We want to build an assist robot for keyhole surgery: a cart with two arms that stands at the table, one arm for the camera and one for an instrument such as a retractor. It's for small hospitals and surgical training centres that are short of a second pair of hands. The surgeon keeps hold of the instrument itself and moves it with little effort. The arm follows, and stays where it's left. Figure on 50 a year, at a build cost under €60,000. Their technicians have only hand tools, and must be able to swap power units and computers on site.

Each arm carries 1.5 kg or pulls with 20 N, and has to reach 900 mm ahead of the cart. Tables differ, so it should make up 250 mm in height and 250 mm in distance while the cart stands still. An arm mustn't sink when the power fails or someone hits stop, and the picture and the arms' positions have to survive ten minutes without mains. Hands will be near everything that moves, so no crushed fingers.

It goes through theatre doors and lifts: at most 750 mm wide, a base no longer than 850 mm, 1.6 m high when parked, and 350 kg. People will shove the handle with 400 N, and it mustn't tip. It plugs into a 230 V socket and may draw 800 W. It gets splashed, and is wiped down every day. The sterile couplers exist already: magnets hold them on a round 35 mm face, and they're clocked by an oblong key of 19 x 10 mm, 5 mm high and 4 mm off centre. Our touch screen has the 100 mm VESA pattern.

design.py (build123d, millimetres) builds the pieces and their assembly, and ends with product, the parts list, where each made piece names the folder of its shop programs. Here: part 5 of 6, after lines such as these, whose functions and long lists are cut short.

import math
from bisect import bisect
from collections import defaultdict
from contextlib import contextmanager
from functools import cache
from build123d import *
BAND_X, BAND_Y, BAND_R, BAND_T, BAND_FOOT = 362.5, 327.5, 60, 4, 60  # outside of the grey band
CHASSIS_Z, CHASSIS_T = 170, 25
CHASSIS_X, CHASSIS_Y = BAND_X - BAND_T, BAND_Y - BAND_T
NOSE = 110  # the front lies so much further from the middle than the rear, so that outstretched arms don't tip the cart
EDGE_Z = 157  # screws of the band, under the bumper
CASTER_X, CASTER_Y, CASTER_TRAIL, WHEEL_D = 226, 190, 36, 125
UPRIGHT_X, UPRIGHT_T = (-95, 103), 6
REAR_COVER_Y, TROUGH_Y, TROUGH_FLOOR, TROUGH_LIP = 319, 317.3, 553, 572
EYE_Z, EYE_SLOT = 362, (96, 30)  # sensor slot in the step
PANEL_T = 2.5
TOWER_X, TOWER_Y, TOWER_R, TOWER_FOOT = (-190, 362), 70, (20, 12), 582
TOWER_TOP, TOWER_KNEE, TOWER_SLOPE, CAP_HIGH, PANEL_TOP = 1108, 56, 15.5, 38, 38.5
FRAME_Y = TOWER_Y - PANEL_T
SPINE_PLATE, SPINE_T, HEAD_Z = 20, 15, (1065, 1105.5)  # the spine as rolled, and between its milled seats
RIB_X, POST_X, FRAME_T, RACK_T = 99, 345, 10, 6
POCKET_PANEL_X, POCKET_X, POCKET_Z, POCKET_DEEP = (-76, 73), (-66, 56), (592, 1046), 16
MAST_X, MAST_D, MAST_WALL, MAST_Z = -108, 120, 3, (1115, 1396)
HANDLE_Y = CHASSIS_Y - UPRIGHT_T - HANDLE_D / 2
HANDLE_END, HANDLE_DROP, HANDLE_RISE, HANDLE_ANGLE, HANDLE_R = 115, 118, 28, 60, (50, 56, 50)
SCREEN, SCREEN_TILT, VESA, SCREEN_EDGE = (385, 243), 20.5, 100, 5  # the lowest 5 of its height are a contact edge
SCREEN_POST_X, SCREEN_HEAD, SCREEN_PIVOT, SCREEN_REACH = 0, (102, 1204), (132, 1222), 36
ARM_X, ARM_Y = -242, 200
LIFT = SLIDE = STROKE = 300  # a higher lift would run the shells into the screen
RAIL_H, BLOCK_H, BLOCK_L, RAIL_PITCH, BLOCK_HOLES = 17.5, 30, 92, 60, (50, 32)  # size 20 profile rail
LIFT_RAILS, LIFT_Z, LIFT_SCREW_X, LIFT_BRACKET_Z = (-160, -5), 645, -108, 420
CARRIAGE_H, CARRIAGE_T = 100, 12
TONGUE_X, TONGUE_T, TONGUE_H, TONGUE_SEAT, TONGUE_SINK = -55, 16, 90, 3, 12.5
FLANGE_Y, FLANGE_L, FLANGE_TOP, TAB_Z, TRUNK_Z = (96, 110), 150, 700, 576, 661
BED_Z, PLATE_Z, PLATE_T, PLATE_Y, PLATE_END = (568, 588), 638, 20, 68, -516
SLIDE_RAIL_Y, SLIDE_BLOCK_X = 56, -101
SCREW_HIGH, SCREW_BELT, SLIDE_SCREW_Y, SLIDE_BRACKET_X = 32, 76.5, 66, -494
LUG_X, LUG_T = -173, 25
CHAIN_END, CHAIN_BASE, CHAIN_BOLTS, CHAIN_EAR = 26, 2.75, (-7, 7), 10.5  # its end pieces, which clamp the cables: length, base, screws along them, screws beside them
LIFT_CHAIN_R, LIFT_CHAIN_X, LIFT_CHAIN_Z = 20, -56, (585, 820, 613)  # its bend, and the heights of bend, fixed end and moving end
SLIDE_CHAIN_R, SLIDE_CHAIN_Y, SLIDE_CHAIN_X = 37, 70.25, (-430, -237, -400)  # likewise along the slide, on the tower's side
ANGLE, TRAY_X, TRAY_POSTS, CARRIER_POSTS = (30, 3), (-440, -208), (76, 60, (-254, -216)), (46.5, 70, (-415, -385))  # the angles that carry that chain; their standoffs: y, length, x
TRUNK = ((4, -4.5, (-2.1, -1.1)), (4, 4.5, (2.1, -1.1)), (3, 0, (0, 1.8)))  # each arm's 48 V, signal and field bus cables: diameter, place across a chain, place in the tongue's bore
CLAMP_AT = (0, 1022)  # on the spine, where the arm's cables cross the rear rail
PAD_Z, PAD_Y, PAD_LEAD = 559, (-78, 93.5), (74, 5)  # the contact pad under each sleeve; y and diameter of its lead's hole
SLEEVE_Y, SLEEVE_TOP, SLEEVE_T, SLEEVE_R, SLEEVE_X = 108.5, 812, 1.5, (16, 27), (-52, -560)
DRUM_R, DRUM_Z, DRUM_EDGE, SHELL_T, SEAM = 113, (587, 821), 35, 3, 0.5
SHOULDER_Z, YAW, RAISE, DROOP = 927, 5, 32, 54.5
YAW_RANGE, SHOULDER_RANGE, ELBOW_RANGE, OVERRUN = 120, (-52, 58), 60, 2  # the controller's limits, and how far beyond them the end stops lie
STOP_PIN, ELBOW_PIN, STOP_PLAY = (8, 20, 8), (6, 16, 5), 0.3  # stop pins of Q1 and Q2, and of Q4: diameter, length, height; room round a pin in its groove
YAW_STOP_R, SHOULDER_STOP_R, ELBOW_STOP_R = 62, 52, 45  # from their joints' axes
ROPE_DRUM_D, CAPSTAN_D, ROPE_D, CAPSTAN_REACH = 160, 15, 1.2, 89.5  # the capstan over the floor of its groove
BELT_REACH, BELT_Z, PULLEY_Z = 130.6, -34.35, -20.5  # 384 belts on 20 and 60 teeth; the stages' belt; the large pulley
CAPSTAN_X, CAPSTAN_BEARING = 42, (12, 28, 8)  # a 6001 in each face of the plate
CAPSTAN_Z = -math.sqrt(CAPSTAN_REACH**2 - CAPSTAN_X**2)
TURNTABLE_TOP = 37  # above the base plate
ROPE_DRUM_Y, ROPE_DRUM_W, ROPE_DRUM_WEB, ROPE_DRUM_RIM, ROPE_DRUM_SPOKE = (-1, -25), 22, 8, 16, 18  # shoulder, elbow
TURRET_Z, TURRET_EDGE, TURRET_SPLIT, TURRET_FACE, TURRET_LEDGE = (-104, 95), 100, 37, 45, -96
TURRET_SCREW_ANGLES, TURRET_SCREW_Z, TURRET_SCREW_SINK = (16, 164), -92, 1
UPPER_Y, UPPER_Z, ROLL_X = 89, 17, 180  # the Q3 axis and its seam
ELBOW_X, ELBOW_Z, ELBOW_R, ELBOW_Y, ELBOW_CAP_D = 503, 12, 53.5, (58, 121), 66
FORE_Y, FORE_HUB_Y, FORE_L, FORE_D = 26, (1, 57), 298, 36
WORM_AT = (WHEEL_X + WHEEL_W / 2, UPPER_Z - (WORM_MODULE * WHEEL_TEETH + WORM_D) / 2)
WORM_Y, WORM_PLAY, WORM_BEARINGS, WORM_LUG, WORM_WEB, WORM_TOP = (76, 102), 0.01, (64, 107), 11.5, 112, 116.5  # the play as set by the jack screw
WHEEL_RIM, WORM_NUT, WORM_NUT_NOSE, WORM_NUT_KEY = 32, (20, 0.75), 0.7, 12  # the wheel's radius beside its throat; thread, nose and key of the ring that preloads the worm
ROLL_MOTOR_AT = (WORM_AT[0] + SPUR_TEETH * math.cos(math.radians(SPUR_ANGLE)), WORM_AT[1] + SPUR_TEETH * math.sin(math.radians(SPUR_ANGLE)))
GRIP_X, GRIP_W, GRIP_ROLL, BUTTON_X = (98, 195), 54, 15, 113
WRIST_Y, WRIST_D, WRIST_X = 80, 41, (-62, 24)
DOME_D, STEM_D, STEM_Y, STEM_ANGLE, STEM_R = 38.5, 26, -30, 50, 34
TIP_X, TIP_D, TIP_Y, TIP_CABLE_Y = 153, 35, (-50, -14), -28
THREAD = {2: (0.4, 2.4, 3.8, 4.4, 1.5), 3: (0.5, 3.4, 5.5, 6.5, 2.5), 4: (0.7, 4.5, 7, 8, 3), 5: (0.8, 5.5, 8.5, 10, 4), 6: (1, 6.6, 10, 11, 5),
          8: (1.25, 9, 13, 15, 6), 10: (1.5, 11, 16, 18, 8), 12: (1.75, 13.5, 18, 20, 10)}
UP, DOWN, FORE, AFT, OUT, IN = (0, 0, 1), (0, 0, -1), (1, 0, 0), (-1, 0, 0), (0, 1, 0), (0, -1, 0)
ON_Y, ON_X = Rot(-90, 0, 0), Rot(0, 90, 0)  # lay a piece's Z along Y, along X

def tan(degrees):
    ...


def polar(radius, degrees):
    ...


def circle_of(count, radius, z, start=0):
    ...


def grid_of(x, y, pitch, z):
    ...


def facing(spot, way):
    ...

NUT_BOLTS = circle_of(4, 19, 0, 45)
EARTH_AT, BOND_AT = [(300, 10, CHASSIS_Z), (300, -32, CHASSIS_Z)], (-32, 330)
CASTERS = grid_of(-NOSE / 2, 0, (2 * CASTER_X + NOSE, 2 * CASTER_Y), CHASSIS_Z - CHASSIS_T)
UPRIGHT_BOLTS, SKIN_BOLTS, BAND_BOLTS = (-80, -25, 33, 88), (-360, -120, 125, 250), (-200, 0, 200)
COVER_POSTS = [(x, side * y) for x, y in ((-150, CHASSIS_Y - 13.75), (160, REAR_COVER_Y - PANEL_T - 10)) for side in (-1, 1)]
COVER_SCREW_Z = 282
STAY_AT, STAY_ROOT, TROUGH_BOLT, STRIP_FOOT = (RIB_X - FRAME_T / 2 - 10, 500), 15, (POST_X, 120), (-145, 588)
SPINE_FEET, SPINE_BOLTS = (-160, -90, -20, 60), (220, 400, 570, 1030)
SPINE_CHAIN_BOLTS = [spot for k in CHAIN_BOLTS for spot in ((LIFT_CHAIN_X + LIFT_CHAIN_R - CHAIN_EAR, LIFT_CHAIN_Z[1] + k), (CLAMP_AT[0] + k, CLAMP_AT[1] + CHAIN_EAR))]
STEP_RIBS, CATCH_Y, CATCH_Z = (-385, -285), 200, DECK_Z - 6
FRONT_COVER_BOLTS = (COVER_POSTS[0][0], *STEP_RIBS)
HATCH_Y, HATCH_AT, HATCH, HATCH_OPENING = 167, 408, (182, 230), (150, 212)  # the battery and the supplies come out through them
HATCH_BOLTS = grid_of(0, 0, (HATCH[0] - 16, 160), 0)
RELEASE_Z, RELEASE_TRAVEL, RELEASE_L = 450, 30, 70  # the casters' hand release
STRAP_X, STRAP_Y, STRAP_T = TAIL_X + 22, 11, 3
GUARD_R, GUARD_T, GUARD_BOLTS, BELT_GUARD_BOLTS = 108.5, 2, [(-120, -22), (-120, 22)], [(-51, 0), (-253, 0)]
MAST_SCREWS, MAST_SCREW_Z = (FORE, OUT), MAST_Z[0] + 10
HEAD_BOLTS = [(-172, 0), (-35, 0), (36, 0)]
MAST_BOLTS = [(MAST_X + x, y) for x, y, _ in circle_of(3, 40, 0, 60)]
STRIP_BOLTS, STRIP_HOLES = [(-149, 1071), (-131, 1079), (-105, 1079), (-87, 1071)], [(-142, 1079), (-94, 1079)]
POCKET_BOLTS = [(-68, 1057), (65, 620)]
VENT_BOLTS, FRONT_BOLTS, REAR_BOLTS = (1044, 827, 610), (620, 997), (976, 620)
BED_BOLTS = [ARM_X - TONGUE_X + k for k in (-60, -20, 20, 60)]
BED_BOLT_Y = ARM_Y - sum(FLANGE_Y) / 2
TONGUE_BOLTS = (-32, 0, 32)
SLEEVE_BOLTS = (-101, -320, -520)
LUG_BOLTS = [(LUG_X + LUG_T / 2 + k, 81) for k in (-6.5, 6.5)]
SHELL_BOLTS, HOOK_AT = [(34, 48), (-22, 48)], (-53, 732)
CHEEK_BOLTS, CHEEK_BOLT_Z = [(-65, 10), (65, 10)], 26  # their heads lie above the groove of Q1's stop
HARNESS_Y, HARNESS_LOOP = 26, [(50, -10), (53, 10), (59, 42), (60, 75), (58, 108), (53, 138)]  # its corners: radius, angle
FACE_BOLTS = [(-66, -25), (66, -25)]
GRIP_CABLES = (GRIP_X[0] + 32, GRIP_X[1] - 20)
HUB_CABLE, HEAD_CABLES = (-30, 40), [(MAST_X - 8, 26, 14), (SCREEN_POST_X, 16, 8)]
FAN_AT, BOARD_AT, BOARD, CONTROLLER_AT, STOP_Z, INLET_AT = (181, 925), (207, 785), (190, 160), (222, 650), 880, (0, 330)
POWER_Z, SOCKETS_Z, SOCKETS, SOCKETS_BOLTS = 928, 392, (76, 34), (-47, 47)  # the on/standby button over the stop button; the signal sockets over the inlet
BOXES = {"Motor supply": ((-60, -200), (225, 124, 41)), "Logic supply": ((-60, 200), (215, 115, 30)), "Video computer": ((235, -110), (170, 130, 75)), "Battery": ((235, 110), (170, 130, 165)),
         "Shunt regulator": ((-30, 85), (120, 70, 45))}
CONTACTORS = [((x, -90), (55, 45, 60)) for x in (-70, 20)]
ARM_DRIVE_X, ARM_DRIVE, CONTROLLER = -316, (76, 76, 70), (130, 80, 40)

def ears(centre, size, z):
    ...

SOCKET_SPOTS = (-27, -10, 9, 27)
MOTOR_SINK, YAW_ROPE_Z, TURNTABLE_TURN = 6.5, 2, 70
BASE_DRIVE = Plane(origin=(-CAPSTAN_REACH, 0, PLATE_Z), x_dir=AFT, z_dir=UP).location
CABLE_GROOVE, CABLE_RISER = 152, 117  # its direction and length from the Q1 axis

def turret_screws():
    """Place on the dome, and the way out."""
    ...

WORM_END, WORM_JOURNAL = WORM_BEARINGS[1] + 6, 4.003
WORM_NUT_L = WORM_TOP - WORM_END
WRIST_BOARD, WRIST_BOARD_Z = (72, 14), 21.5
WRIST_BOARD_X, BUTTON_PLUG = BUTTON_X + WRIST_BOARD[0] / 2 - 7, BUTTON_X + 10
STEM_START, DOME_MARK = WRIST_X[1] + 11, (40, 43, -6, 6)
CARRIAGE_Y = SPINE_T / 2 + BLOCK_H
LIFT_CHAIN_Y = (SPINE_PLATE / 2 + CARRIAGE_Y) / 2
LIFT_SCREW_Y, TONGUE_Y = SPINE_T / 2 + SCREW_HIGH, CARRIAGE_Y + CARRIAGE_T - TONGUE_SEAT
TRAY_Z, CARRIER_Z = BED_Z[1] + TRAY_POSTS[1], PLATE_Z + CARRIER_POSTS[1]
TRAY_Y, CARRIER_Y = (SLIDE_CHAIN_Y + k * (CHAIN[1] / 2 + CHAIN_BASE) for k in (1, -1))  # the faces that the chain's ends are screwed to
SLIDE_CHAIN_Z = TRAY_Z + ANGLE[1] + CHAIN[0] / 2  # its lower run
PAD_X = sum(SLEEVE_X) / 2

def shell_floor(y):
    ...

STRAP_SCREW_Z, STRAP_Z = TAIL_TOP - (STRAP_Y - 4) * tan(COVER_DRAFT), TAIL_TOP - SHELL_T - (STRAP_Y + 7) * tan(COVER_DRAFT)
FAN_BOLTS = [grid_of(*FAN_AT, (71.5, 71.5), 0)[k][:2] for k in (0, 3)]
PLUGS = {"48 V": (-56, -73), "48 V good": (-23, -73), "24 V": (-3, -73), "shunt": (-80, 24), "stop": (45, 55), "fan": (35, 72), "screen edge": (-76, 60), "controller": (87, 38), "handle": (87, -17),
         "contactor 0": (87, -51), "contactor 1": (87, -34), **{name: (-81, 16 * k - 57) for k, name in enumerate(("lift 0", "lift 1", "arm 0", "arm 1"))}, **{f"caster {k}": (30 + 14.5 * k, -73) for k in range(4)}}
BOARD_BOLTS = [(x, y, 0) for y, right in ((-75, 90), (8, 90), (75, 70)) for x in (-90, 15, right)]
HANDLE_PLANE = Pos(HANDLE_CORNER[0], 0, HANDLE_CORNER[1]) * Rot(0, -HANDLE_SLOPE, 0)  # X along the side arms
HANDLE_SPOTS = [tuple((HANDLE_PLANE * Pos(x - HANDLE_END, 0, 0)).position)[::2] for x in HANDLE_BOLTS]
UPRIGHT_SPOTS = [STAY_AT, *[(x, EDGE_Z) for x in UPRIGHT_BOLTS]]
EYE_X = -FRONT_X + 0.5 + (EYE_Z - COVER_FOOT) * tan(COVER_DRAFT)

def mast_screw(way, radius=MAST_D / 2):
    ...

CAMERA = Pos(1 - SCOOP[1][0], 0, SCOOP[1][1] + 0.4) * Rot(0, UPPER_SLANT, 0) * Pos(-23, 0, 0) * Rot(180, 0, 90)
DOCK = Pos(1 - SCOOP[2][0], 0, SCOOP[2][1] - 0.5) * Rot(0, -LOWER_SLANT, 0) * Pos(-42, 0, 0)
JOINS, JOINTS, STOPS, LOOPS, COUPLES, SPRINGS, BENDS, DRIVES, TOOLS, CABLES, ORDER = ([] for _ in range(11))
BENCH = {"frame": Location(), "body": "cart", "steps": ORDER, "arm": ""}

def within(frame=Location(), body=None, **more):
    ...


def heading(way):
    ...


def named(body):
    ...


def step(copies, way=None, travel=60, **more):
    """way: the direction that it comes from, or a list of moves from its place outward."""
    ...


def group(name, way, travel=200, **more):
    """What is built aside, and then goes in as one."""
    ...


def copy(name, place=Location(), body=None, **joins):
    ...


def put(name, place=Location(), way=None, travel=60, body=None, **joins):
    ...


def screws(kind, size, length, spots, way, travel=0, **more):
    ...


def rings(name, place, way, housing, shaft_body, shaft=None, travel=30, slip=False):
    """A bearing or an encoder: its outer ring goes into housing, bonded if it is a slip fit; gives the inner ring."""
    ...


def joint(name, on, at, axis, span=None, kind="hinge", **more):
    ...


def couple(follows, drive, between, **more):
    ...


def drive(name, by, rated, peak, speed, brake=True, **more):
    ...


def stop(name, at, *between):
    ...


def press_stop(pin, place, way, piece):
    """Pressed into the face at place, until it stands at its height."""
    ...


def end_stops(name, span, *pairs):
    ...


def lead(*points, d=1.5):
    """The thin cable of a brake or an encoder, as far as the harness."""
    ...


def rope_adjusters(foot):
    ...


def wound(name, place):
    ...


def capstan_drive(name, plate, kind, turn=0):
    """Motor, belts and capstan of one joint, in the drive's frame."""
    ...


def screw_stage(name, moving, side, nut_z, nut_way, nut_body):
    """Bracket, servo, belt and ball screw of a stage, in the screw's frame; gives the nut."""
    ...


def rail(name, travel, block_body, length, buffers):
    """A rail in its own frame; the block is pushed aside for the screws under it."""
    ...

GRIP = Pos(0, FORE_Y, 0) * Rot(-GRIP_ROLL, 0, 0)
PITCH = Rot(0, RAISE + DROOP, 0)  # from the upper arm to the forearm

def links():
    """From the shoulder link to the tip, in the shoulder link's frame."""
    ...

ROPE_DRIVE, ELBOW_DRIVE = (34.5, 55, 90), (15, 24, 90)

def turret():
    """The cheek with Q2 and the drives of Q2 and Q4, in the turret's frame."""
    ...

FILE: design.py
def slide_chain(side):
    """Tray, carrier and energy chain on the tower's side of the base plate, in the slide's frame."""
    bend, fixed, moving = SLIDE_CHAIN_X
    inward, upper = (0, side, 0), SLIDE_CHAIN_Z + 2 * SLIDE_CHAIN_R
    for name, body, (y, length, xs), top, x, face, kind in (("tray", "lift", TRAY_POSTS, TRAY_Z, sum(TRAY_X) / 2, TRAY_Y + ANGLE[1], "Sunk"), ("carrier", "slide", CARRIER_POSTS, CARRIER_Z, moving, CARRIER_Y, "Button")):
        with within(body=body):
            step([copy(f"{name.title()} standoff", Pos(u, -side * y, top - length)) for u in xs], UP, 15)
            put(f"Chain {name}", Pos(x, -side * face, top) * Rot(0, 0, 90 - 90 * side), UP, 100)
            screws(kind, 4, 10, [(u, -side * y, top + ANGLE[1]) for u in xs], UP)
    chain = copy("Slide chain", Plane(origin=(bend, -side * SLIDE_CHAIN_Y, SLIDE_CHAIN_Z + SLIDE_CHAIN_R), x_dir=FORE, z_dir=IN).location, "lift")
    ends = (("lift", fixed, TRAY_Y, SLIDE_CHAIN_Z, Vector(inward)), ("slide", moving, CARRIER_Y, upper, -Vector(inward)))
    step([chain, *[copy("Slide chain end", Plane(origin=(x, -side * y, z), x_dir=FORE, z_dir=way).location, body) for body, x, y, z, way in ends]], UP, 120)
    for body, x, y, z, way in ends:
        with within(body=body):
            screws("Button", 3, 8, [Vector(x + k, -side * y, z) - way * ANGLE[1] for k in CHAIN_BOLTS], -way)


TURRET = Pos(0, 0, SHOULDER_Z) * Rot(0, 0, -YAW)  # in the slide's frame


def arm(side):
    """Base plate, arm, bed and shells, in the slide's frame."""
    plate, under = put("Base plate"), PLATE_Z - PLATE_T
    pin = press_stop(STOP_PIN, (-YAW_STOP_R, 0, PLATE_Z), UP, plate)
    joint("base yaw", "slide", (0, 0, PLATE_Z), UP, (-YAW_RANGE, YAW_RANGE))
    with within(BASE_DRIVE):
        capstan, motor = capstan_drive("base", plate, "Short", 180)
    put("Drum floor", Pos(0, 0, PLATE_Z), UP)
    with group("turret", UP, 40), within(TURRET, "base yaw"):
        turret()
        with group("turntable", DOWN, 20), within(Pos(0, 0, PLATE_Z - SHOULDER_Z)):
            with within(Rot(0, 0, TURNTABLE_TURN)):
                table = put("Turntable")
                rope_adjusters(YAW_ROPE_Z)
            seats = [rings("Bearing 6816", Pos(0, 0, z), way, table, "slide", slip=True) for z, way in ((3, DOWN), (17, UP))]
            put("Yaw post", Rot(0, 0, YAW), DOWN, 35, "slide", press=seats)
            rings("Base encoder", Pos(0, 0, 29), UP, table, "slide", put("Yaw retainer", Rot(0, 0, YAW), UP, 20, "slide"))
            lead((0, 47, TURNTABLE_TOP - 2), (0, 47, TURNTABLE_TOP + 20), (0, 28, TURNTABLE_TOP + 35))
        screws("Cap", 8, 25, [(x, y, PLATE_Z - SHOULDER_Z + CHEEK_BOLT_Z) for x, y in CHEEK_BOLTS], DOWN, travel=55)
        put("Turret face", way=OUT)
        screws("Cap", 4, 30, [(x, TURRET_FACE - 5, z) for x, z in FACE_BOLTS], OUT)
    screws("Cap", 6, 55, circle_of(4, 32, under), DOWN)
    couple("base capstan", "base yaw", [capstan, table], belt=wound("Rope", Pos(0, 0, PLATE_Z + YAW_ROPE_Z + ROPE_DRUM_W / 2) * Rot(0, 0, 180)), crossed=True)
    end_stops("base yaw", (-YAW_RANGE, YAW_RANGE), (pin, table), (pin, table))
    drive("base yaw", motor, *ROPE_DRIVE)
    put("Belt guard", Pos(0, 0, under), DOWN)
    screws("Button", 4, 10, [(x, y, under - 3) for x, y in BELT_GUARD_BOLTS], DOWN)
    put("Drum guard", Pos(0, 0, PLATE_Z + 1), [(-40, 0, 0), (0, 0, 300)])
    screws("Button", 4, 16, [(x, y, PLATE_Z + 6) for x, y in GUARD_BOLTS], UP)
    with within(TURRET, "base yaw"):
        with within(Rot(0, -RAISE, 0), "shoulder"):
            links()
        put("Turret dome", Location(), UP, 220)
        for spot, way in turret_screws():
            put("Turret screw", facing(spot, way) * Pos(0, 0, -TURRET_SCREW_SINK), way, 15)
    put("Arm drive", Pos(ARM_DRIVE_X, 0, PLATE_Z), UP)
    screws("Cap", 4, 10, ears((ARM_DRIVE_X, 0), ARM_DRIVE, PLATE_Z + 2), UP)
    with within(Plane(origin=(SLIDE_BRACKET_X, side * SLIDE_SCREW_Y, PLATE_Z + SCREW_HIGH), x_dir=(0, -side, 0), z_dir=FORE).location):
        screw_stage("slide", "slide", side, LUG_X - SLIDE_BRACKET_X, -1, "lift")
    blocks = []
    for y in (-SLIDE_RAIL_Y, SLIDE_RAIL_Y):
        with within(Plane(origin=(SLIDE_BLOCK_X, y, under), x_dir=AFT, z_dir=DOWN).location):
            blocks.append(rail("slide", SLIDE, "lift", 20, y < 0))
    hand = BENCH["arm"].title()
    with within(body="lift"):
        lug = copy("Nut lug", Pos(LUG_X + LUG_T / 2, 0, 0) * Rot(0, 0, 90 - 90 * side))
        step([lug], [(45, 0, 0), (0, 60 * side, 0)], aside={blocks[side > 0]: heading((-180, 0, 0))})
        screws("Cap", 5, 25, [(LUG_X - 10, side * SLIDE_SCREW_Y + y, PLATE_Z + SCREW_HIGH + z) for y, z, _ in NUT_BOLTS], AFT)
        put(f"{hand} bed", way=DOWN)
        screws("Cap", 5, 20, [point for y in (-SLIDE_RAIL_Y, SLIDE_RAIL_Y) for point in grid_of(SLIDE_BLOCK_X, y, BLOCK_HOLES, BED_Z[0] + 6)], DOWN)
        screws("Cap", 6, 25, [(x, side * y, BED_Z[0] + 7) for x, y in LUG_BOLTS], DOWN)
        slide_chain(side)
        with group("sleeve", AFT, 520):
            sleeve = put(f"{hand} sleeve")
            put("Sleeve end", way=AFT, weld=sleeve)
        screws("Button", 4, 12, [(x, 0, BED_Z[0] - SLEEVE_T) for x in SLEEVE_BOLTS], DOWN)
        put("Contact pad", Pos(PAD_X, 0, 0) * Rot(0, 0, 90 - 90 * side), DOWN, 20, glue=sleeve)
    for k, which in ((side, "outer"), (-side, "inner")):
        spots = [(x, k * y) for x, y in SHELL_BOLTS]
        step([copy("Shell standoff", facing((x, y, under), DOWN)) for x, y in spots], DOWN, 20)
        with group(f"{which} shell", (0, k, 0), 130):
            shell = put(f"{hand} {which} shell")
            if which == "outer":
                put("Seam strap", Pos(STRAP_X, 0, STRAP_Z), DOWN, 20)
                screws("Sunk", 3, 6, [(STRAP_X, k * STRAP_Y, STRAP_SCREW_Z)], UP)
        screws("Button", 4, 10, [(x, y, shell_floor(abs(y) - 3.8)) for x, y in spots], DOWN)
        if which == "outer":
            put("Drape hook", Plane(origin=(HOOK_AT[0], k * DRUM_R, HOOK_AT[1]), x_dir=DOWN, z_dir=(0, k, 0)).location, (0, k, 0), 20, glue=shell)
    screws("Sunk", 3, 6, [(STRAP_X, -side * STRAP_Y, STRAP_SCREW_Z)], UP)


def lift(side):
    """Rails, screw and carriage on one face of the spine."""
    out = (0, -side, 0)
    joint("lift", "cart", (LIFT_RAILS[0], -side * CARRIAGE_Y, LIFT_Z), UP, (0, LIFT), "slide")
    for x in LIFT_RAILS:
        with within(Plane(origin=(x, -side * SPINE_T / 2, LIFT_Z), x_dir=UP, z_dir=out).location):
            rail("lift", LIFT, "lift", 16, x == LIFT_RAILS[1])
    foot = LIFT_Z - CARRIAGE_H / 2
    with within(Pos(LIFT_SCREW_X, -side * LIFT_SCREW_Y, LIFT_BRACKET_Z)):
        screw_stage("lift", "lift", side, foot - LIFT_BRACKET_Z, 1, "lift")
    (bend, fixed, moving), face = LIFT_CHAIN_Z, -side * SPINE_PLATE / 2
    chain = copy("Lift chain", Plane(origin=(LIFT_CHAIN_X, -side * LIFT_CHAIN_Y, bend), x_dir=UP, z_dir=IN).location)
    step([chain, copy("Lift chain anchor", Plane(origin=(LIFT_CHAIN_X + LIFT_CHAIN_R, face, fixed), x_dir=(0, 0, side), z_dir=out).location),
          copy("Lift chain end", Plane(origin=(LIFT_CHAIN_X - LIFT_CHAIN_R, -side * CARRIAGE_Y, moving), x_dir=UP, z_dir=(0, side, 0)).location, "lift")], out, 70)
    put("Cable clamp", Plane(origin=(CLAMP_AT[0], face, CLAMP_AT[1]), x_dir=(side, 0, 0), z_dir=out).location, out)
    screws("Button", 3, 8, [(x, face - side * CHAIN_BASE, z) for x, z in SPINE_CHAIN_BOLTS], out)
    with within(body="lift"):
        carriage = put(f"{BENCH['arm'].title()} carriage", Pos(0, 0, LIFT_Z), [(0, 0, 400), (0, -90 * side, 0)])
        screws("Cap", 3, 12, [(LIFT_CHAIN_X - LIFT_CHAIN_R, -side * (CARRIAGE_Y + CARRIAGE_T - 5), moving + k) for k in CHAIN_BOLTS], out)
        put("Tongue grommet", facing((TONGUE_X, -side * CARRIAGE_Y, TRUNK_Z), out), out, 15, glue=carriage)
        screws("Cap", 5, 12, [(x, -side * (CARRIAGE_Y + CARRIAGE_T - 5.5), z) for rail_x in LIFT_RAILS for x, z, _ in grid_of(rail_x, LIFT_Z, BLOCK_HOLES[::-1], 0)], out)
        screws("Cap", 5, 20, [(LIFT_SCREW_X + x, y - side * LIFT_SCREW_Y, foot - 10) for x, y, _ in NUT_BOLTS], DOWN)


def slide_frame(side):
    return Pos(ARM_X, -side * ARM_Y, 0) * Rot(0, 0, 180)


def mount_arm(side):
    out = (0, -side, 0)
    with within(body="lift"):
        bracket = put("Lift bracket", Pos(TONGUE_X, 0, 0) * Rot(0, 0, 90 + 90 * side), out)
        BENDS.append([f"{BENCH['arm'].title()} slot seal-1", bracket])
        put("Tongue grommet", facing((TONGUE_X, -side * FLANGE_Y[1], TRUNK_Z), (0, side, 0)), out, 15, glue=bracket)
        screws("Cap", 8, 60, [(TONGUE_X, -side * (FLANGE_Y[1] - TONGUE_SINK), LIFT_Z + z) for z in TONGUE_BOLTS], out)
    with within(slide_frame(side)):
        joint("slide", "lift", (SLIDE_BLOCK_X, 0, PLATE_Z - PLATE_T), FORE, (0, SLIDE), "slide")
        with group("arm", (0, side, 0), 400), within(body="slide"):
            arm(side)
        with within(body="lift"):
            screws("Cap", 6, 25, [(x, -side * BED_BOLT_Y, TAB_Z) for x in BED_BOLTS], DOWN, travel=90)


def frame_and_casters():
    chassis = put("Chassis")
    rib = put("Tower rib", way=UP, weld=chassis)
    for way in (IN, OUT):
        put("Upright stay", facing((STAY_AT[0], way[1] * STAY_ROOT, STAY_AT[1]), way), AFT, weld=rib)
    put("Rack plate", way=OUT, travel=100, weld=[rib, put("Rear post", way=UP, weld=chassis)])
    put("Step rib", way=UP, weld=chassis)
    put("Inner step rib", way=UP, weld=chassis)
    put("Spine", way=[(-25, 0, 0), (0, 0, 270), (-300, 0, 0)])
    screws("Cap", 10, 45, [(x, 0, CHASSIS_Z - CHASSIS_T) for x in SPINE_FEET], DOWN)
    screws("Cap", 8, 25, [(RIB_X + FRAME_T / 2, 0, z) for z in SPINE_BOLTS], FORE)
    screws("Button", 5, 8, EARTH_AT, UP)
    for k, (x, y, _) in enumerate(CASTERS):
        fork, wheels = f"caster {k + 1}", f"caster {k + 1} wheels"
        with within(Pos(x, y, 0) * Rot(0, 0, math.copysign(90, y))):
            joint(fork, "cart", (0, 0, 0), UP)
            joint(wheels, fork, (CASTER_TRAIL, 0, WHEEL_D / 2), OUT)
            step([copy("Caster stem"), copy("Caster fork", body=fork), copy("Caster wheels", Pos(CASTER_TRAIL, 0, WHEEL_D / 2) * ON_Y, wheels)], DOWN, 30)
    for x, y in COVER_POSTS:
        put("Cover post", Pos(x, y, CHASSIS_Z), UP)
    screws("Cap", 6, 40, [(x, y, CHASSIS_Z - CHASSIS_T) for x, y in COVER_POSTS], DOWN)


RACK = Plane(origin=(0, -RACK_T / 2, 0), x_dir=FORE, z_dir=IN).location  # its Y is the height
BOARD_LIFT = 10


def electrics():
    for name, (centre, size) in [*BOXES.items(), *[("Contactor", box) for box in CONTACTORS]]:
        put(name, Pos(*centre, CHASSIS_Z), UP, size[2] + 35)
        screws("Cap", 4, 10, ears(centre, size, CHASSIS_Z + 2), UP)
    with within(RACK):
        put("Fan", Pos(*FAN_AT, 0), UP, 80)
        screws("Cap", 4, 30, [(x, z, 25) for x, z in FAN_BOLTS], UP)
        put("Controller", Pos(*CONTROLLER_AT, 0), UP, 80)
        screws("Cap", 4, 8, ears(CONTROLLER_AT, CONTROLLER, 2), UP)
        with within(Pos(*BOARD_AT, 0)):
            step([copy("Board standoff", Pos(point)) for point in BOARD_BOLTS], UP, 80)
            put("Safety board", Pos(0, 0, BOARD_LIFT), UP, 80)
            screws("Button", 3, 6, [(x, y, BOARD_LIFT + 1.6) for x, y, _ in BOARD_BOLTS], UP)


def tower():
    put("Tower head", way=UP)
    screws("Cap", 8, 40, [(x, y, HEAD_Z[1] - 14) for x, y in HEAD_BOLTS], UP)
    put("Tower front", way=AFT)
    screws("Sunk", 3, 10, [(TOWER_X[0], 0, z) for z in FRONT_BOLTS], AFT)
    with group("tower rear", FORE, 60):
        put("Tower rear")
        for name, z in (("Stop button", STOP_Z), ("Power button", POWER_Z)):
            put(name, facing((TOWER_X[1], 0, z), FORE), FORE, 50)
            put("Panel nut", facing((TOWER_X[1] - PANEL_T, 0, z), AFT), AFT, 50)
    for side, hand in ((1, "Left"), (-1, "Right")):
        out, y, middle = (0, -side, 0), -side * TOWER_Y, Pos(0, -side * (FRAME_Y + PANEL_T / 2), 0)
        step([copy("Panel standoff", facing((x, -side * SPINE_T / 2, z), out)) for x, z in (*POCKET_BOLTS, STRIP_FOOT)], out, 70)
        panels = [put("Lift strip", middle, out)]
        screws("Button", 3, 10, [(x, y, z) for x, z in STRIP_BOLTS], out)
        with group(f"{hand.lower()} pocket", out, 60):
            put(f"{hand} slot seal", Pos(0, -side * (FRAME_Y - POCKET_DEEP - 1.5), 0), (0, side, 0), 10, glue=put(f"{hand} pocket panel"))
        panels.append(put("Vent panel", middle, out))
        screws("Button", 4, 10, [(x, y, z) for x, z in [*POCKET_BOLTS, STRIP_FOOT] + [(RIB_X, z) for z in VENT_BOLTS] + [(POST_X, z) for z in REAR_BOLTS]], out)
        put(f"{hand} foot seal", way=out, travel=30, glue=[*panels, f"{hand} pocket panel-1"])
    put("Tower cap", way=UP)


def covers():
    with group("front cover", AFT, 400):
        front = put("Front cover")
        put("Front sensor", Plane(origin=(EYE_X + 8, 0, EYE_Z), x_dir=OUT, z_dir=AFT).location, AFT, 30, glue=put("Sensor bezel", way=AFT, glue=front))
        step([copy("Trough catch", Pos(0, y, 0), glue=front) for y in (-CATCH_Y, CATCH_Y)], FORE, 20)
    with group("rear cover", FORE, 300):
        rear = put("Rear cover")
        nuts = [(y + u, HATCH_AT + v) for y in (-HATCH_Y, HATCH_Y) for u, v, _ in HATCH_BOLTS] + [(y, SOCKETS_Z) for y in SOCKETS_BOLTS]
        step([copy("Clinch nut", facing((CHASSIS_X - PANEL_T, y, z), AFT), crimp=rear) for y, z in nuts], AFT, 10)
        put("Socket panel", Plane(origin=(CHASSIS_X, 0, SOCKETS_Z), x_dir=OUT, z_dir=FORE).location, FORE, 40)
        screws("Button", 4, 10, [(CHASSIS_X + PANEL_T, y, SOCKETS_Z) for y in SOCKETS_BOLTS], FORE)
        put("Mains inlet", Plane(origin=(CHASSIS_X, *INLET_AT), x_dir=OUT, z_dir=FORE).location, FORE, 40, snap=rear)
        screws("Button", 4, 8, [(CHASSIS_X, *BOND_AT)], FORE)
        put("Earth nut", facing((CHASSIS_X - PANEL_T, *BOND_AT), AFT), AFT, 15)
        with within(Plane(origin=(CHASSIS_X, 0, RELEASE_Z), x_dir=OUT, z_dir=FORE).location):
            unit = [copy("Release body"), copy("Release handle", body="caster release")]
            step(unit, UP, RELEASE_L + 5)
            put("Panel nut", facing((0, 0, -PANEL_T), DOWN), DOWN, RELEASE_L)
            joint("caster release", "cart", (0, 0, 0), UP, (0, RELEASE_TRAVEL), "slide", holds_by=unit)
            for end in (0, RELEASE_TRAVEL):
                stop("caster release", end, *unit)
    for side, hand in ((1, "Left"), (-1, "Right")):
        out = (0, -side, 0)
        screws("Sunk", 4, 12, [(x, -side * (CHASSIS_Y - 0.3), COVER_SCREW_Z) for x in FRONT_COVER_BOLTS], out)
        screws("Button", 4, 10, [(COVER_POSTS[-1][0], -side * REAR_COVER_Y, COVER_SCREW_Z)], out)
        with within(Plane(origin=(CHASSIS_X, -side * HATCH_Y, HATCH_AT), x_dir=OUT, z_dir=FORE).location):
            with group(f"{hand.lower()} hatch", UP, 20):
                put("Hatch hood", Pos(0, 0, PANEL_T), UP, 20, weld=put("Hatch"))
            screws("Button", 4, 10, [(u, v, PANEL_T) for u, v, _ in HATCH_BOLTS], UP)
        with group(f"{hand.lower()} trough", [(524, 0, 0), (0, 0, 15), (60, 0, 0)]):
            put("Trough hook", Pos(0, -side * CATCH_Y, 0), DOWN, 30, glue=put(f"{hand} trough"))
        screws("Button", 4, 10, [(TROUGH_BOLT[0], -side * TROUGH_BOLT[1], TROUGH_FLOOR)], UP)


def trim():
    skin = []
    for name, turn, way, shift in (("Front band", 180, AFT, -NOSE), ("Rear band", 0, FORE, 0)):
        skin.append(put(name, Pos(shift, 0, 0) * Rot(0, 0, turn), way, 100))
        screws("Sunk", 4, 12, [(way[0] * BAND_X + shift, y, EDGE_Z) for y in BAND_BOLTS], way)
    uprights = {}
    for side in (1, -1):
        uprights[side] = put("Upright", Pos(0, -side * (CHASSIS_Y - UPRIGHT_T / 2), 0), (0, -side, 0))
        screws("Sunk", 5, 20, [(x, -side * CHASSIS_Y, z) for x, z in UPRIGHT_SPOTS], (0, -side, 0))
    with group("handle", HANDLE_PLANE.x_axis.direction, 150), within(HANDLE_PLANE):
        bow = put("Handle bow")
        for y in (-HANDLE_Y, HANDLE_Y):
            put("Handle arm", Pos(0, y, 0), UP, weld=bow)
            put("Handle plug", Pos(-HANDLE_END, y, 0) * Rot(0, -90, 0), AFT, 70)
    for side, hand in ((1, "Left"), (-1, "Right")):
        out = (0, -side, 0)
        screws("Sunk", 5, 20, [(x, -side * CHASSIS_Y, z) for x, z in HANDLE_SPOTS], out)
        skin.append(put(f"{hand} side plate", Pos(0, -side * (BAND_Y - BAND_T / 2), 0), out, glue=uprights[side]))  # foam tape
        screws("Sunk", 4, 12, [(x, -side * BAND_Y, EDGE_Z) for x in SKIN_BOLTS], out)
    step([copy("Bumper", glue=skin)], in_place="wound")


SCREEN_FRAME = Pos(SCREEN_PIVOT[0], 0, SCREEN_PIVOT[1]) * Rot(0, -SCREEN_TILT, 0) * Plane(origin=(0, 0, 0), x_dir=IN, z_dir=AFT).location


def mast_and_screen():
    with within(Pos(MAST_X, 0, 0)):
        put("Mast foot", way=UP)
        screws("Cap", 6, 25, [(x - MAST_X, y, TOWER_TOP + 10) for x, y in MAST_BOLTS], UP)
        tube = put("Mast tube", way=UP)
        for way in MAST_SCREWS:
            screws("Sunk", 3, 10, [mast_screw(way)], way)
        core = put("Mast core", way=UP, travel=180, glue=tube)
        put("Depth camera", CAMERA, [Plane(CAMERA).z_dir * 23, (-90, 0, 0)], glue=core)
        put("Coupler dock", DOCK, Plane(DOCK).z_dir, 30, glue=core)
        put("Mast lid", Pos(0, 0, MAST_Z[1] + 6), UP, 20, glue=put("Light ring", Pos(0, 0, MAST_Z[1]), UP, 20, glue=tube))
    foot = Pos(SCREEN_POST_X, 0, TOWER_TOP)
    unit = [copy("Screen post", foot), copy("Screen arm", foot, "screen swivel"), copy("Screen head", SCREEN_FRAME, "screen tilt")]
    step(unit, UP, 30)
    joint("screen swivel", "cart", foot.position, UP, (-45, 45), holds_by=unit[:2])
    joint("screen tilt", "screen swivel", SCREEN_FRAME.position, OUT, (-25, 0), holds_by=unit[1:])  # as drawn it stands on its stop, 6 clear of a raised stage
    with within(SCREEN_FRAME * Pos(0, -5, -SCREEN_REACH), "screen tilt"):
        put("Screen edge", way=IN, travel=10, glue=put("Screen", way=DOWN))
        screws("Button", 4, 10, grid_of(0, 0, (VESA, VESA), 3), UP)


# ======== Cables ========
def cable(d, *legs):
    """legs: (body, frame, corner, corner, ...); the corners are rounded to a little over three diameters, or to a fourth number."""
    corners = [(named(body), (frame * Pos(point[:3])).position) for body, frame, *points in legs for point in points]
    radii = [point[3] if len(point) > 3 else 3.3 * d for _, _, *points in legs for point in points]
    ways = [(b - a).normalized() for (_, a), (_, b) in zip(corners, corners[1:])]
    through = [(*corners[0], ways[0])]
    for (body, point), radius, before, after in zip(corners[1:], radii[1:], ways, ways[1:]):
        run = radius * tan(before.get_angle(after) / 2)
        through += [(body, point - before * run, before), (body, point + after * run, after)] if run > 0.5 else [(body, point, before)]
    through.append((*corners[-1], ways[-1]))
    CABLES.append({"d": d, "finish": "black rubber", "through": [[body, [round(v, 3) for v in point], [round(v, 4) for v in way]] for body, point, way in through]})


HERE = Location()
BOARD_Y = -RACK_T / 2 - BOARD_LIFT - 1.6


def plug(name, y=-55):
    """The first two corners of a cable that leaves the safety board."""
    x, z = BOARD_AT[0] + PLUGS[name][0], BOARD_AT[1] + PLUGS[name][1]
    return (x, BOARD_Y, z), (x, y, z)

def arm_cables(side):
    base = slide_frame(side)
    turret_frame = base * TURRET
    upper = turret_frame * Rot(0, -RAISE, 0)
    fore = upper * Pos(ELBOW_X, 0, ELBOW_Z) * PITCH
    hand, top, k = fore * Pos(FORE_L, WRIST_Y, 0), PLATE_Z + ARM_DRIVE[2], int(side < 0)

    def to_the_spine(start, e):
        x, z = 32 + 18 * k + e, start[-1][2]
        return [*start, (x, start[-1][1], z), *[(x, 36 + e, z)] * k]

    def from_the_controller(row):
        return [(CONTROLLER_AT[0] - CONTROLLER[0] / 2, -32.8, CONTROLLER_AT[1] + 24 + 4 * row)]

    # Power and field bus of the lift run side by side, e apart
    for d, e, start in ((5, 0, plug(f"lift {k}", -36)), (3, 3.2, from_the_controller(k))):
        near = -side * 36 + e
        cable(d, ("cart", HERE, *to_the_spine(start, e), (32 + 18 * k + e, near, 565 + e), (e - 15, near, 565 + e), (e - 15, near, LIFT_BRACKET_Z + 118)))
    # The arm's three cables: through the clamp, down the lift's chain, through the tongue, and along the slide's chain
    starts = [[(x, y, z + shift) for x, y, z in plug(f"arm {k}", -36)] for shift in (-2.1, 2.1)] + [from_the_controller(k + 2)]
    for (d, across, (u, v)), e, start in zip(TRUNK, (-2.1, 2.1, 5.8), starts):
        x, lane, track = 32 + 18 * k + e, -side * (LIFT_CHAIN_Y + across), -side * (SLIDE_CHAIN_Y + across)
        down, up, low, rear = LIFT_CHAIN_X + LIFT_CHAIN_R, LIFT_CHAIN_X - LIFT_CHAIN_R, LIFT_CHAIN_Z[0] - LIFT_CHAIN_R, SLIDE_CHAIN_X[0] - SLIDE_CHAIN_R
        high, socket = SLIDE_CHAIN_Z + 2 * SLIDE_CHAIN_R, (ARM_DRIVE_X - 31.5 + u, -1.5 + 2 * v)
        cable(d, ("cart", HERE, *to_the_spine(start, e), (x, lane, CLAMP_AT[1] - 60), (x, lane, CLAMP_AT[1]), (down, lane, CLAMP_AT[1]), (down, lane, low, LIFT_CHAIN_R - 0.5)),
              ("lift", HERE, (up, lane, low, LIFT_CHAIN_R - 0.5), (up, lane, TRUNK_Z - 22), (TONGUE_X + u, lane + 3 * side, TRUNK_Z + v)),
              ("lift", base, (ARM_X - TONGUE_X - u, track, TRUNK_Z + v), (SLIDE_CHAIN_X[1] + CHAIN_END / 2 + 5, track, SLIDE_CHAIN_Z), (rear, track, SLIDE_CHAIN_Z, SLIDE_CHAIN_R - 0.5)),
              ("slide", base, (rear, track, high, SLIDE_CHAIN_R - 0.5), (socket[0], track, high), (*socket, high), (*socket, top)))
    y = -side * (TRAY_Y + 1)  # the contact pad's loop goes home in the signal cable
    cable(2, ("lift", base, (PAD_X, -side * PAD_LEAD[0], BED_Z[0] + 3.5), (PAD_X, -side * PAD_LEAD[0], BED_Z[1]), (PAD_X, y, TRAY_Z - 5), (TRAY_X[1] + 10, y, TRAY_Z - 5), (TRAY_X[1] + 10, -side * SLIDE_CHAIN_Y, SLIDE_CHAIN_Z)))
    cable(5, ("slide", base, (ARM_DRIVE_X - ARM_DRIVE[0] / 2, 0, 680), (SLIDE_BRACKET_X + 118, 0, 680)))
    cable(3.5, ("slide", base, (ARM_DRIVE_X + ARM_DRIVE[0] / 2, 0, PLATE_Z + 35), (-CAPSTAN_REACH - BELT_REACH - 34, 0, PLATE_Z + 35)))
    groove = base * Rot(0, 0, CABLE_GROOVE)

    def into_turret(offset):
        return [("slide", base, (ARM_DRIVE_X + 30, -offset * 1.5, top), (ARM_DRIVE_X + 30, -offset * 1.5, 745)),
                ("slide", groove, (CABLE_RISER, offset, 745), (CABLE_RISER, offset, PLATE_Z - 7), (0, offset, PLATE_Z - 7), (0, offset, PLATE_Z + 10)),
                ("base yaw", turret_frame, (-offset, 8, -255), (-offset, 26, -236))]

    for x, offset in ((CAPSTAN_X, -5.7), (-CAPSTAN_X, 5.7)):
        cable(3.5, *into_turret(offset), ("base yaw", turret_frame, (-offset, 26, -135), (x, -35, -135), (x, -35, CAPSTAN_Z - BELT_REACH + 34)))

    def into_hub(offset):
        x, z = HUB_CABLE[0] - offset, HUB_CABLE[1] + 1.3 * offset
        (radius, angle), *loop = HARNESS_LOOP
        tie = Vector(polar(radius + offset, angle)) + Vector(polar(4, angle + 90))
        corners = [(offset, -50 - offset), polar(radius + offset + 4, angle - 22), tuple(tie)[:2], *[polar(r + offset, a) for r, a in loop]]
        points = [(u, HARNESS_Y, v) for u, v in corners]
        return [*into_turret(-offset), ("base yaw", turret_frame, *points[:-2]), ("shoulder", turret_frame, *points[-2:]), ("shoulder", upper, (x, HARNESS_Y, z), (x, 110, z))]

    cable(3.5, *into_hub(1.9), ("shoulder", upper, (-32, 110, ROLL_MOTOR_AT[1]), (ROLL_MOTOR_AT[0] - 9.5, 110, ROLL_MOTOR_AT[1])))
    cable(3.5, *into_hub(-1.9), ("shoulder", upper, (8, 110, 38), (33, 101, UPPER_Z), (ROLL_X - 20, 101, UPPER_Z)), ("arm roll", upper, (ROLL_X + 60, 101, UPPER_Z), (ELBOW_X - 60, 104, 8), (ELBOW_X, 104, ELBOW_Z)),
          ("forearm", fore, (0, 12, 0), (40, 14, 0), (72, FORE_Y, 0), (GRIP_CABLES[0], FORE_Y, 0), (GRIP_CABLES[0], FORE_Y + 1, WRIST_BOARD_Z + 0.8)))
    for y in (-0.64, 0.64):
        cable(0.8, ("forearm", fore * GRIP, (BUTTON_X + 5.4, y, 27), (BUTTON_PLUG, y, 27), (BUTTON_PLUG, y, WRIST_BOARD_Z + 1.2)))
    bend = STEM_START - STEM_Y / tan(STEM_ANGLE)
    cable(2, ("forearm", fore, (GRIP_CABLES[1], FORE_Y + 1, WRIST_BOARD_Z + 0.8), (GRIP_CABLES[1], FORE_Y - 3, 0), (FORE_L, FORE_Y - 3, 0)),
          ("wrist pitch", hand, (0, 0, 0)), ("wrist roll", hand, (STEM_START + 6, 0, 0), (bend + 3, STEM_Y + 3, 0), (TIP_X - 13, TIP_CABLE_Y, 0)))


def cart_cables():
    def run(d, *points):
        cable(d, ("cart", HERE, *points))

    supply, logic, computer, battery, shunt = (CHASSIS_Z + size[2] for _, size in BOXES.values())
    inlet = CHASSIS_X - 28
    run(7, (inlet, INLET_AT[0], 340), (120, INLET_AT[0], 340), (120, 200, 340), (40, 200, 340), (40, 200, logic))
    run(7, (40, 160, logic), (40, 160, 280), (40, -160, 280), (40, -160, supply))
    earth, bond = (point[:2] for point in EARTH_AT)
    run(3, (inlet, earth[1], 316), (*earth, 316), (*earth, CHASSIS_Z + 2.8))
    run(3, (CHASSIS_X - 8, *BOND_AT), (*bond, BOND_AT[1]), (*bond, CHASSIS_Z + 2.8))
    run(6, (40, 240, logic), (40, 240, 300), (180, 240, 300), (180, 175, 300))
    (first, y), (second, _), top = CONTACTORS[0][0], CONTACTORS[1][0], CHASSIS_Z + CONTACTORS[0][1][2]
    run(6, (-165, -160, supply), (-165, -160, 270), (first - 20, y, 270), (first - 20, y, top))
    run(6, (first + 20, y, top), (first + 20, y, 270), (second - 20, y, 270), (second - 20, y, top))
    bus, low = plug("48 V")[0][0], plug("24 V")[0][0]
    run(6, (second + 20, y, top), (second + 20, y, 310), (second + 20, -170, 440), (bus, -170, 440), (bus, -55, 440), *plug("48 V")[::-1])
    run(2, (second, y - CONTACTORS[1][1][1] / 2, 195), (second, -138, 195))
    x = plug("48 V good")[0][0]
    run(2, (50, -200, supply), (50, -200, 420), (x, -200, 420), (x, -55, 420), *plug("48 V good")[::-1])
    for k, x in enumerate((first + 20, second + 20)):
        start, z = plug(f"contactor {k}", -48 - 5 * k), 410 + 6 * k
        run(3, *start, (318, start[1][1], start[1][2]), (318, start[1][1], z), (318, -180, z), (x, -180, z), (x, y - 15, 290), (x, y - 15, top))
    run(6, (157, 60, battery), (157, 60, 400), (low, -55, 400), *plug("24 V")[::-1])
    run(4, (313, 60, battery), (313, 60, 370), (313, -60, 370), (313, -60, computer))
    x = plug("stop")[0][0]
    run(4, *plug("stop", -40), (x, -40, STOP_Z), (300, -40, STOP_Z), (300, 0, STOP_Z), (TOWER_X[1] - 42, 0, STOP_Z))
    x = plug("fan")[0][0]
    run(3, *plug("fan", -40), (x, -40, FAN_AT[1]), (x, -15, FAN_AT[1]), (FAN_AT[0] + 40, -15, FAN_AT[1]))
    run(5, *plug("controller", -62), (270, -62, 780), (270, -62, 675), (270, -43, 675))
    x = plug("shunt")[0][0]
    run(5, *plug("shunt", -60), (x, -60, 265), (x, 36, 265), (70, 36, 265), (10, 85, 265), (10, 85, shunt))
    run(3, (TOWER_X[1] - 42, 0, POWER_Z), (305, 0, POWER_Z), (305, 22, POWER_Z), (305, 22, 500), (295, 70, 400), (295, 70, battery))
    for k, y in enumerate(SOCKET_SPOTS):
        x = 296 - 7 * k
        run(4, (CHASSIS_X - 30, y, SOCKETS_Z), (x, y, SOCKETS_Z), (x, y, 300), (x, -80, 300), (x, -80, computer))
    start = plug("handle", -44)
    run(2, *start, (326, -44, start[1][2]), (326, -44, RELEASE_Z), (326, -11, RELEASE_Z))
    run(4, (280, -43, 625), (280, -60, 625), (280, -60, 420), (313, -120, 360), (313, -120, computer))
    run(4, (EYE_X + 24, 0, EYE_Z), (-300 - NOSE, 0, EYE_Z), (-300 - NOSE, -140, 310), (157, -140, 310), (157, -140, computer))
    (x, y, _), (post_x, post_y, _) = HEAD_CABLES
    start = plug("screen edge", -40)  # its lead comes down with the screen's cable
    run(2, *start, (start[0][0], -40, 965), (58, -40, 965), (58, 40, 965), (58, 40, 1058), (post_x + 2.6, post_y, 1058), (post_x + 2.6, post_y, TOWER_TOP))
    starts = [[(MAST_X - 2.5, 0, 1356), (MAST_X - 2.5, 0, 1200), (x - 2.5, y, 1150), (x - 2.5, y, 1040)],
              [(MAST_X + 48, 0, MAST_Z[1] + 1), (MAST_X + 2.5, 0, MAST_Z[1] + 1), (MAST_X + 2.5, 0, 1200), (x + 2.5, y, 1150), (x + 2.5, y, 1046)],
              [(post_x, post_y, TOWER_TOP), (post_x, post_y, 1052)]]
    for k, start in enumerate(starts):  # camera, light ring, screen; the screen's runs on inside its bought arm
        y, x = 28 + 7 * k, 125 + 8 * k
        run(3, *start, (75, y, start[-1][2]), (75, y, 980), (x, y, 980), (x, y, 460 + 8 * k), (x + 90, -105, 460 + 8 * k), (x + 90, -105, computer))
    for k, (x, y, z) in enumerate(CASTERS):
        start, low = plug(f"caster {k}"), 352 + 6 * k
        lane = start[0][0]
        round_the_side = [(lane, math.copysign(280, y), low), (x, math.copysign(280, y), low)] if x < 0 else []
        run(3, *start, (lane, -55, low), *round_the_side, (x, y, low), (x, y, z + 22))
        # The Bowden wire of its hand release
        side, high = math.copysign(1, y), RELEASE_Z + math.copysign(3, x)
        round_the_side = [(200, side * 270, high), (x + 3.5, side * 270, 330)] if x < 0 else [(x + 3.5, y, high)]
        run(3, (CHASSIS_X - RELEASE_L, side * 3, high), (240, side * 3, high), *round_the_side, (x + 3.5, y, 260), (x + 3.5, y, z + 22))


SIDES = ((1, "left"), (-1, "right"))


def lay_out():
    frame_and_casters()
    for side, hand in SIDES:
        with within(arm=hand):
            lift(side)
    electrics()
    tower()
    for side, hand in SIDES:
        with within(arm=hand):
            mount_arm(side)
            arm_cables(side)
    covers()
    trim()
    mast_and_screen()
    cart_cables()


def listed(threads):
    """threads: male or not, diameter, pitch, from, to."""
    return {"threads": [dict(zip(("male", "d", "pitch", "from", "to"), (male, d, pitch, list(start), list(end)))) for male, d, pitch, start, end in threads]} if threads else {}


def made(name, material, finish):
    (x, z), threads = WORM_AT, []
    if name == "Worm nut":
        threads = [(True, *WORM_NUT, (0, 0, WORM_NUT_NOSE), (0, 0, WORM_NUT_L))]
    if name == "Worm bracket":
        threads = [(False, *WORM_NUT, (x, WORM_TOP, z), (x, WORM_END + 0.5, z))]
    return {"folder": name.lower().replace(" ", "_"), "material": material, "finish": finish, **listed(threads)}


def bought(name, material, finish, grams, *threads, **more):
    return {"bought": name, "material": material, "finish": finish, "grams": grams, **listed(threads), **more}


def tapped(spots, size, depth):
    """Tapped holes that run depth along Z."""
    return [(False, size, THREAD[size][0], (x, y, z), (x, y, z + depth)) for x, y, z in spots]


def stud(size, length):
    return True, size, THREAD[size][0], (0, 0, 0), (0, 0, -length)


ALUMINIUM, SHEET, CASTING, STEEL, STAINLESS = "aluminium 6061-T6", "aluminium 5052-H32", "aluminium A356", "mild steel S235", "stainless steel 303"
WHITE, GREY, WHITE_PLASTIC, ANODISED = "#f1f1ef paint", "#8e9092 paint", "#f1f1ef plastic", "aluminium"
# Made pieces by material and finish; the folder is the name in small letters
MADE = {
    (CASTING, WHITE): ["Shoulder link", "Upper arm", "Forearm", "Wrist stem"],
    (ALUMINIUM, WHITE): ["Wrist housing"],
    (ALUMINIUM, ANODISED): ["Motor housing", "Base plate", "Yaw post", "Yaw retainer", "Turntable", "Cheek", "Rope drum", "Worm bracket", "Roll spindle", "Roll spacer", "Screw bracket", "Left carriage", "Right carriage", "Lift bracket", "Left bed", "Right bed", "Nut lug", "Tower head", "Cover post", "Mast foot", "Handle plug"],
    ("aluminium 6063-T6", "aluminium"): ["Chain tray", "Chain carrier"],
    (SHEET, "aluminium"): ["Drum floor", "Seam strap"],
    ("alloy steel 42CrMo4", "blackened steel"): ["Crank", "Elbow drive shaft", "Elbow axle", "Push rod"],
    (ALUMINIUM, GREY): ["Mast tube", "Mast lid"],
    (STAINLESS, "stainless steel"): ["Motor shaft", "Short capstan", "Long capstan", "Shoulder bush", "Shoulder shaft", "Elbow bush", "Pitch axle", "Roll axle", "Wrist spacer", "Worm nut"],
    (STAINLESS, "#c8b08c paint"): ["Index bolt"],
    ("stainless steel 420", "stainless steel"): ["Motor cap", "Coupler shaft", "Spur gear", "Motor pinion", "Worm", "Index ring"],
    ("stainless steel 304", "stainless steel"): ["Handle arm", "Handle bow"],
    ("spring steel", "steel"): ["Shoulder spring", "Elbow spring", "Bolt spring"],
    (STEEL, "dark grey paint"): ["Chassis", "Spine", "Tower rib", "Rear post", "Rack plate", "Upright stay", "Step rib", "Inner step rib"],
    (STEEL, GREY): ["Upright"],
    (SHEET, GREY): ["Front band", "Rear band", "Left side plate", "Right side plate", "Lift strip"],
    (SHEET, WHITE): ["Rear cover", "Hatch", "Hatch hood", "Tower front", "Tower rear", "Vent panel", "Left sleeve", "Right sleeve", "Sleeve end"],
    ("ABS V0", WHITE_PLASTIC): ["Front cover", "Left trough", "Right trough", "Left pocket panel", "Right pocket panel", "Left outer shell", "Left inner shell", "Right outer shell", "Right inner shell", "Turret dome"],
    ("ABS V0", "#8e9092 plastic"): ["Tower cap"],
    ("ASA", WHITE): ["Turret face", "Grip top", "Grip bottom", "Sensor bezel"],  # prints that show are filled, sanded and painted, so that they wipe clean
    ("ASA", "#202020 paint"): ["Mast core"],
    ("ASA", WHITE_PLASTIC): ["Trough catch", "Trough hook"],
    ("silicone", "#f1f1ef rubber"): ["Grip gasket"],
    ("PETG", "#202020 plastic"): ["Belt guard", "Drum guard"],
    ("resin", WHITE_PLASTIC): ["Drape hook"],
    ("resin", "#e09c10 plastic"): ["Paddle"],
    ("resin", "#c8b08c plastic"): ["Coupler dock"],
    ("acetal (POM)", WHITE_PLASTIC): ["Shoulder cap", "Elbow cap"],
    ("acetal (POM)", "#c8b08c plastic"): ["Coupler face"],
    ("rubber", "#1e1e1e rubber"): ["Bumper"],
    ("FR4", "green"): ["Safety board", "Wrist board"],
}
LIFT_THREAD, SLIDE_THREAD = 520, 365
GUIDE = f"profile rail and carriage 20, long, {STROKE + BLOCK_L} long, 21.2 kN"
MOTOR, BRAKE = "frameless brushless motor kit, 70 mm, 48 V, 1.25 N m rated, 3.5 N m peak at 8.2 A", "spring-applied brake 1.3 N m, 24 V, bore 8, 56 x 29"
ELBOW_BRAKE, SCREW_BRAKE = "spring-applied brake 0.8 N m, 24 V, bore 8, 56 x 29", "spring-applied brake 1 N m, 24 V, bore 14, 56 x 29, with flange"
SERVO = "servo motor 60 mm, 48 V 200 W, 0.64 N m, keyed shaft 11 x 30, with brake, multi-turn absolute encoder, drive, 24 V logic input, safe torque off, torque limit and two direction inhibit inputs"
LIFT_CHAIN, SLIDE_CHAIN = (f"energy chain, inside 10 x 15, bend radius {radius}, with end pieces that clamp the cables" for radius in (LIFT_CHAIN_R, SLIDE_CHAIN_R))
GEAR_MOTOR = "planetary gear motor 19 mm, 24 V 8 W, 0.6 N m, with encoder"
CASTER, SCREEN_ARM = "twin-wheel medical caster 125, M12 stem, sprung lock released by 24 V or by a pull wire, contact closed when locked, 110 kg", "monitor arm VESA 100 with friction swivel, and friction tilt from 20 to 45 degrees between stops, 8 kg"
RELEASE = "red pull handle for four Bowden wires, M22, 30 stroke, ratchet lock, contact closed when home"
STOP_BUTTON, ROD_EYE, ROD_SWIVEL = "emergency stop switch, mushroom head, M22, two NC contacts", "miniature rod end bearing, female M6, bore 6", "inline swivel joint with two M6 studs, 6 kN"
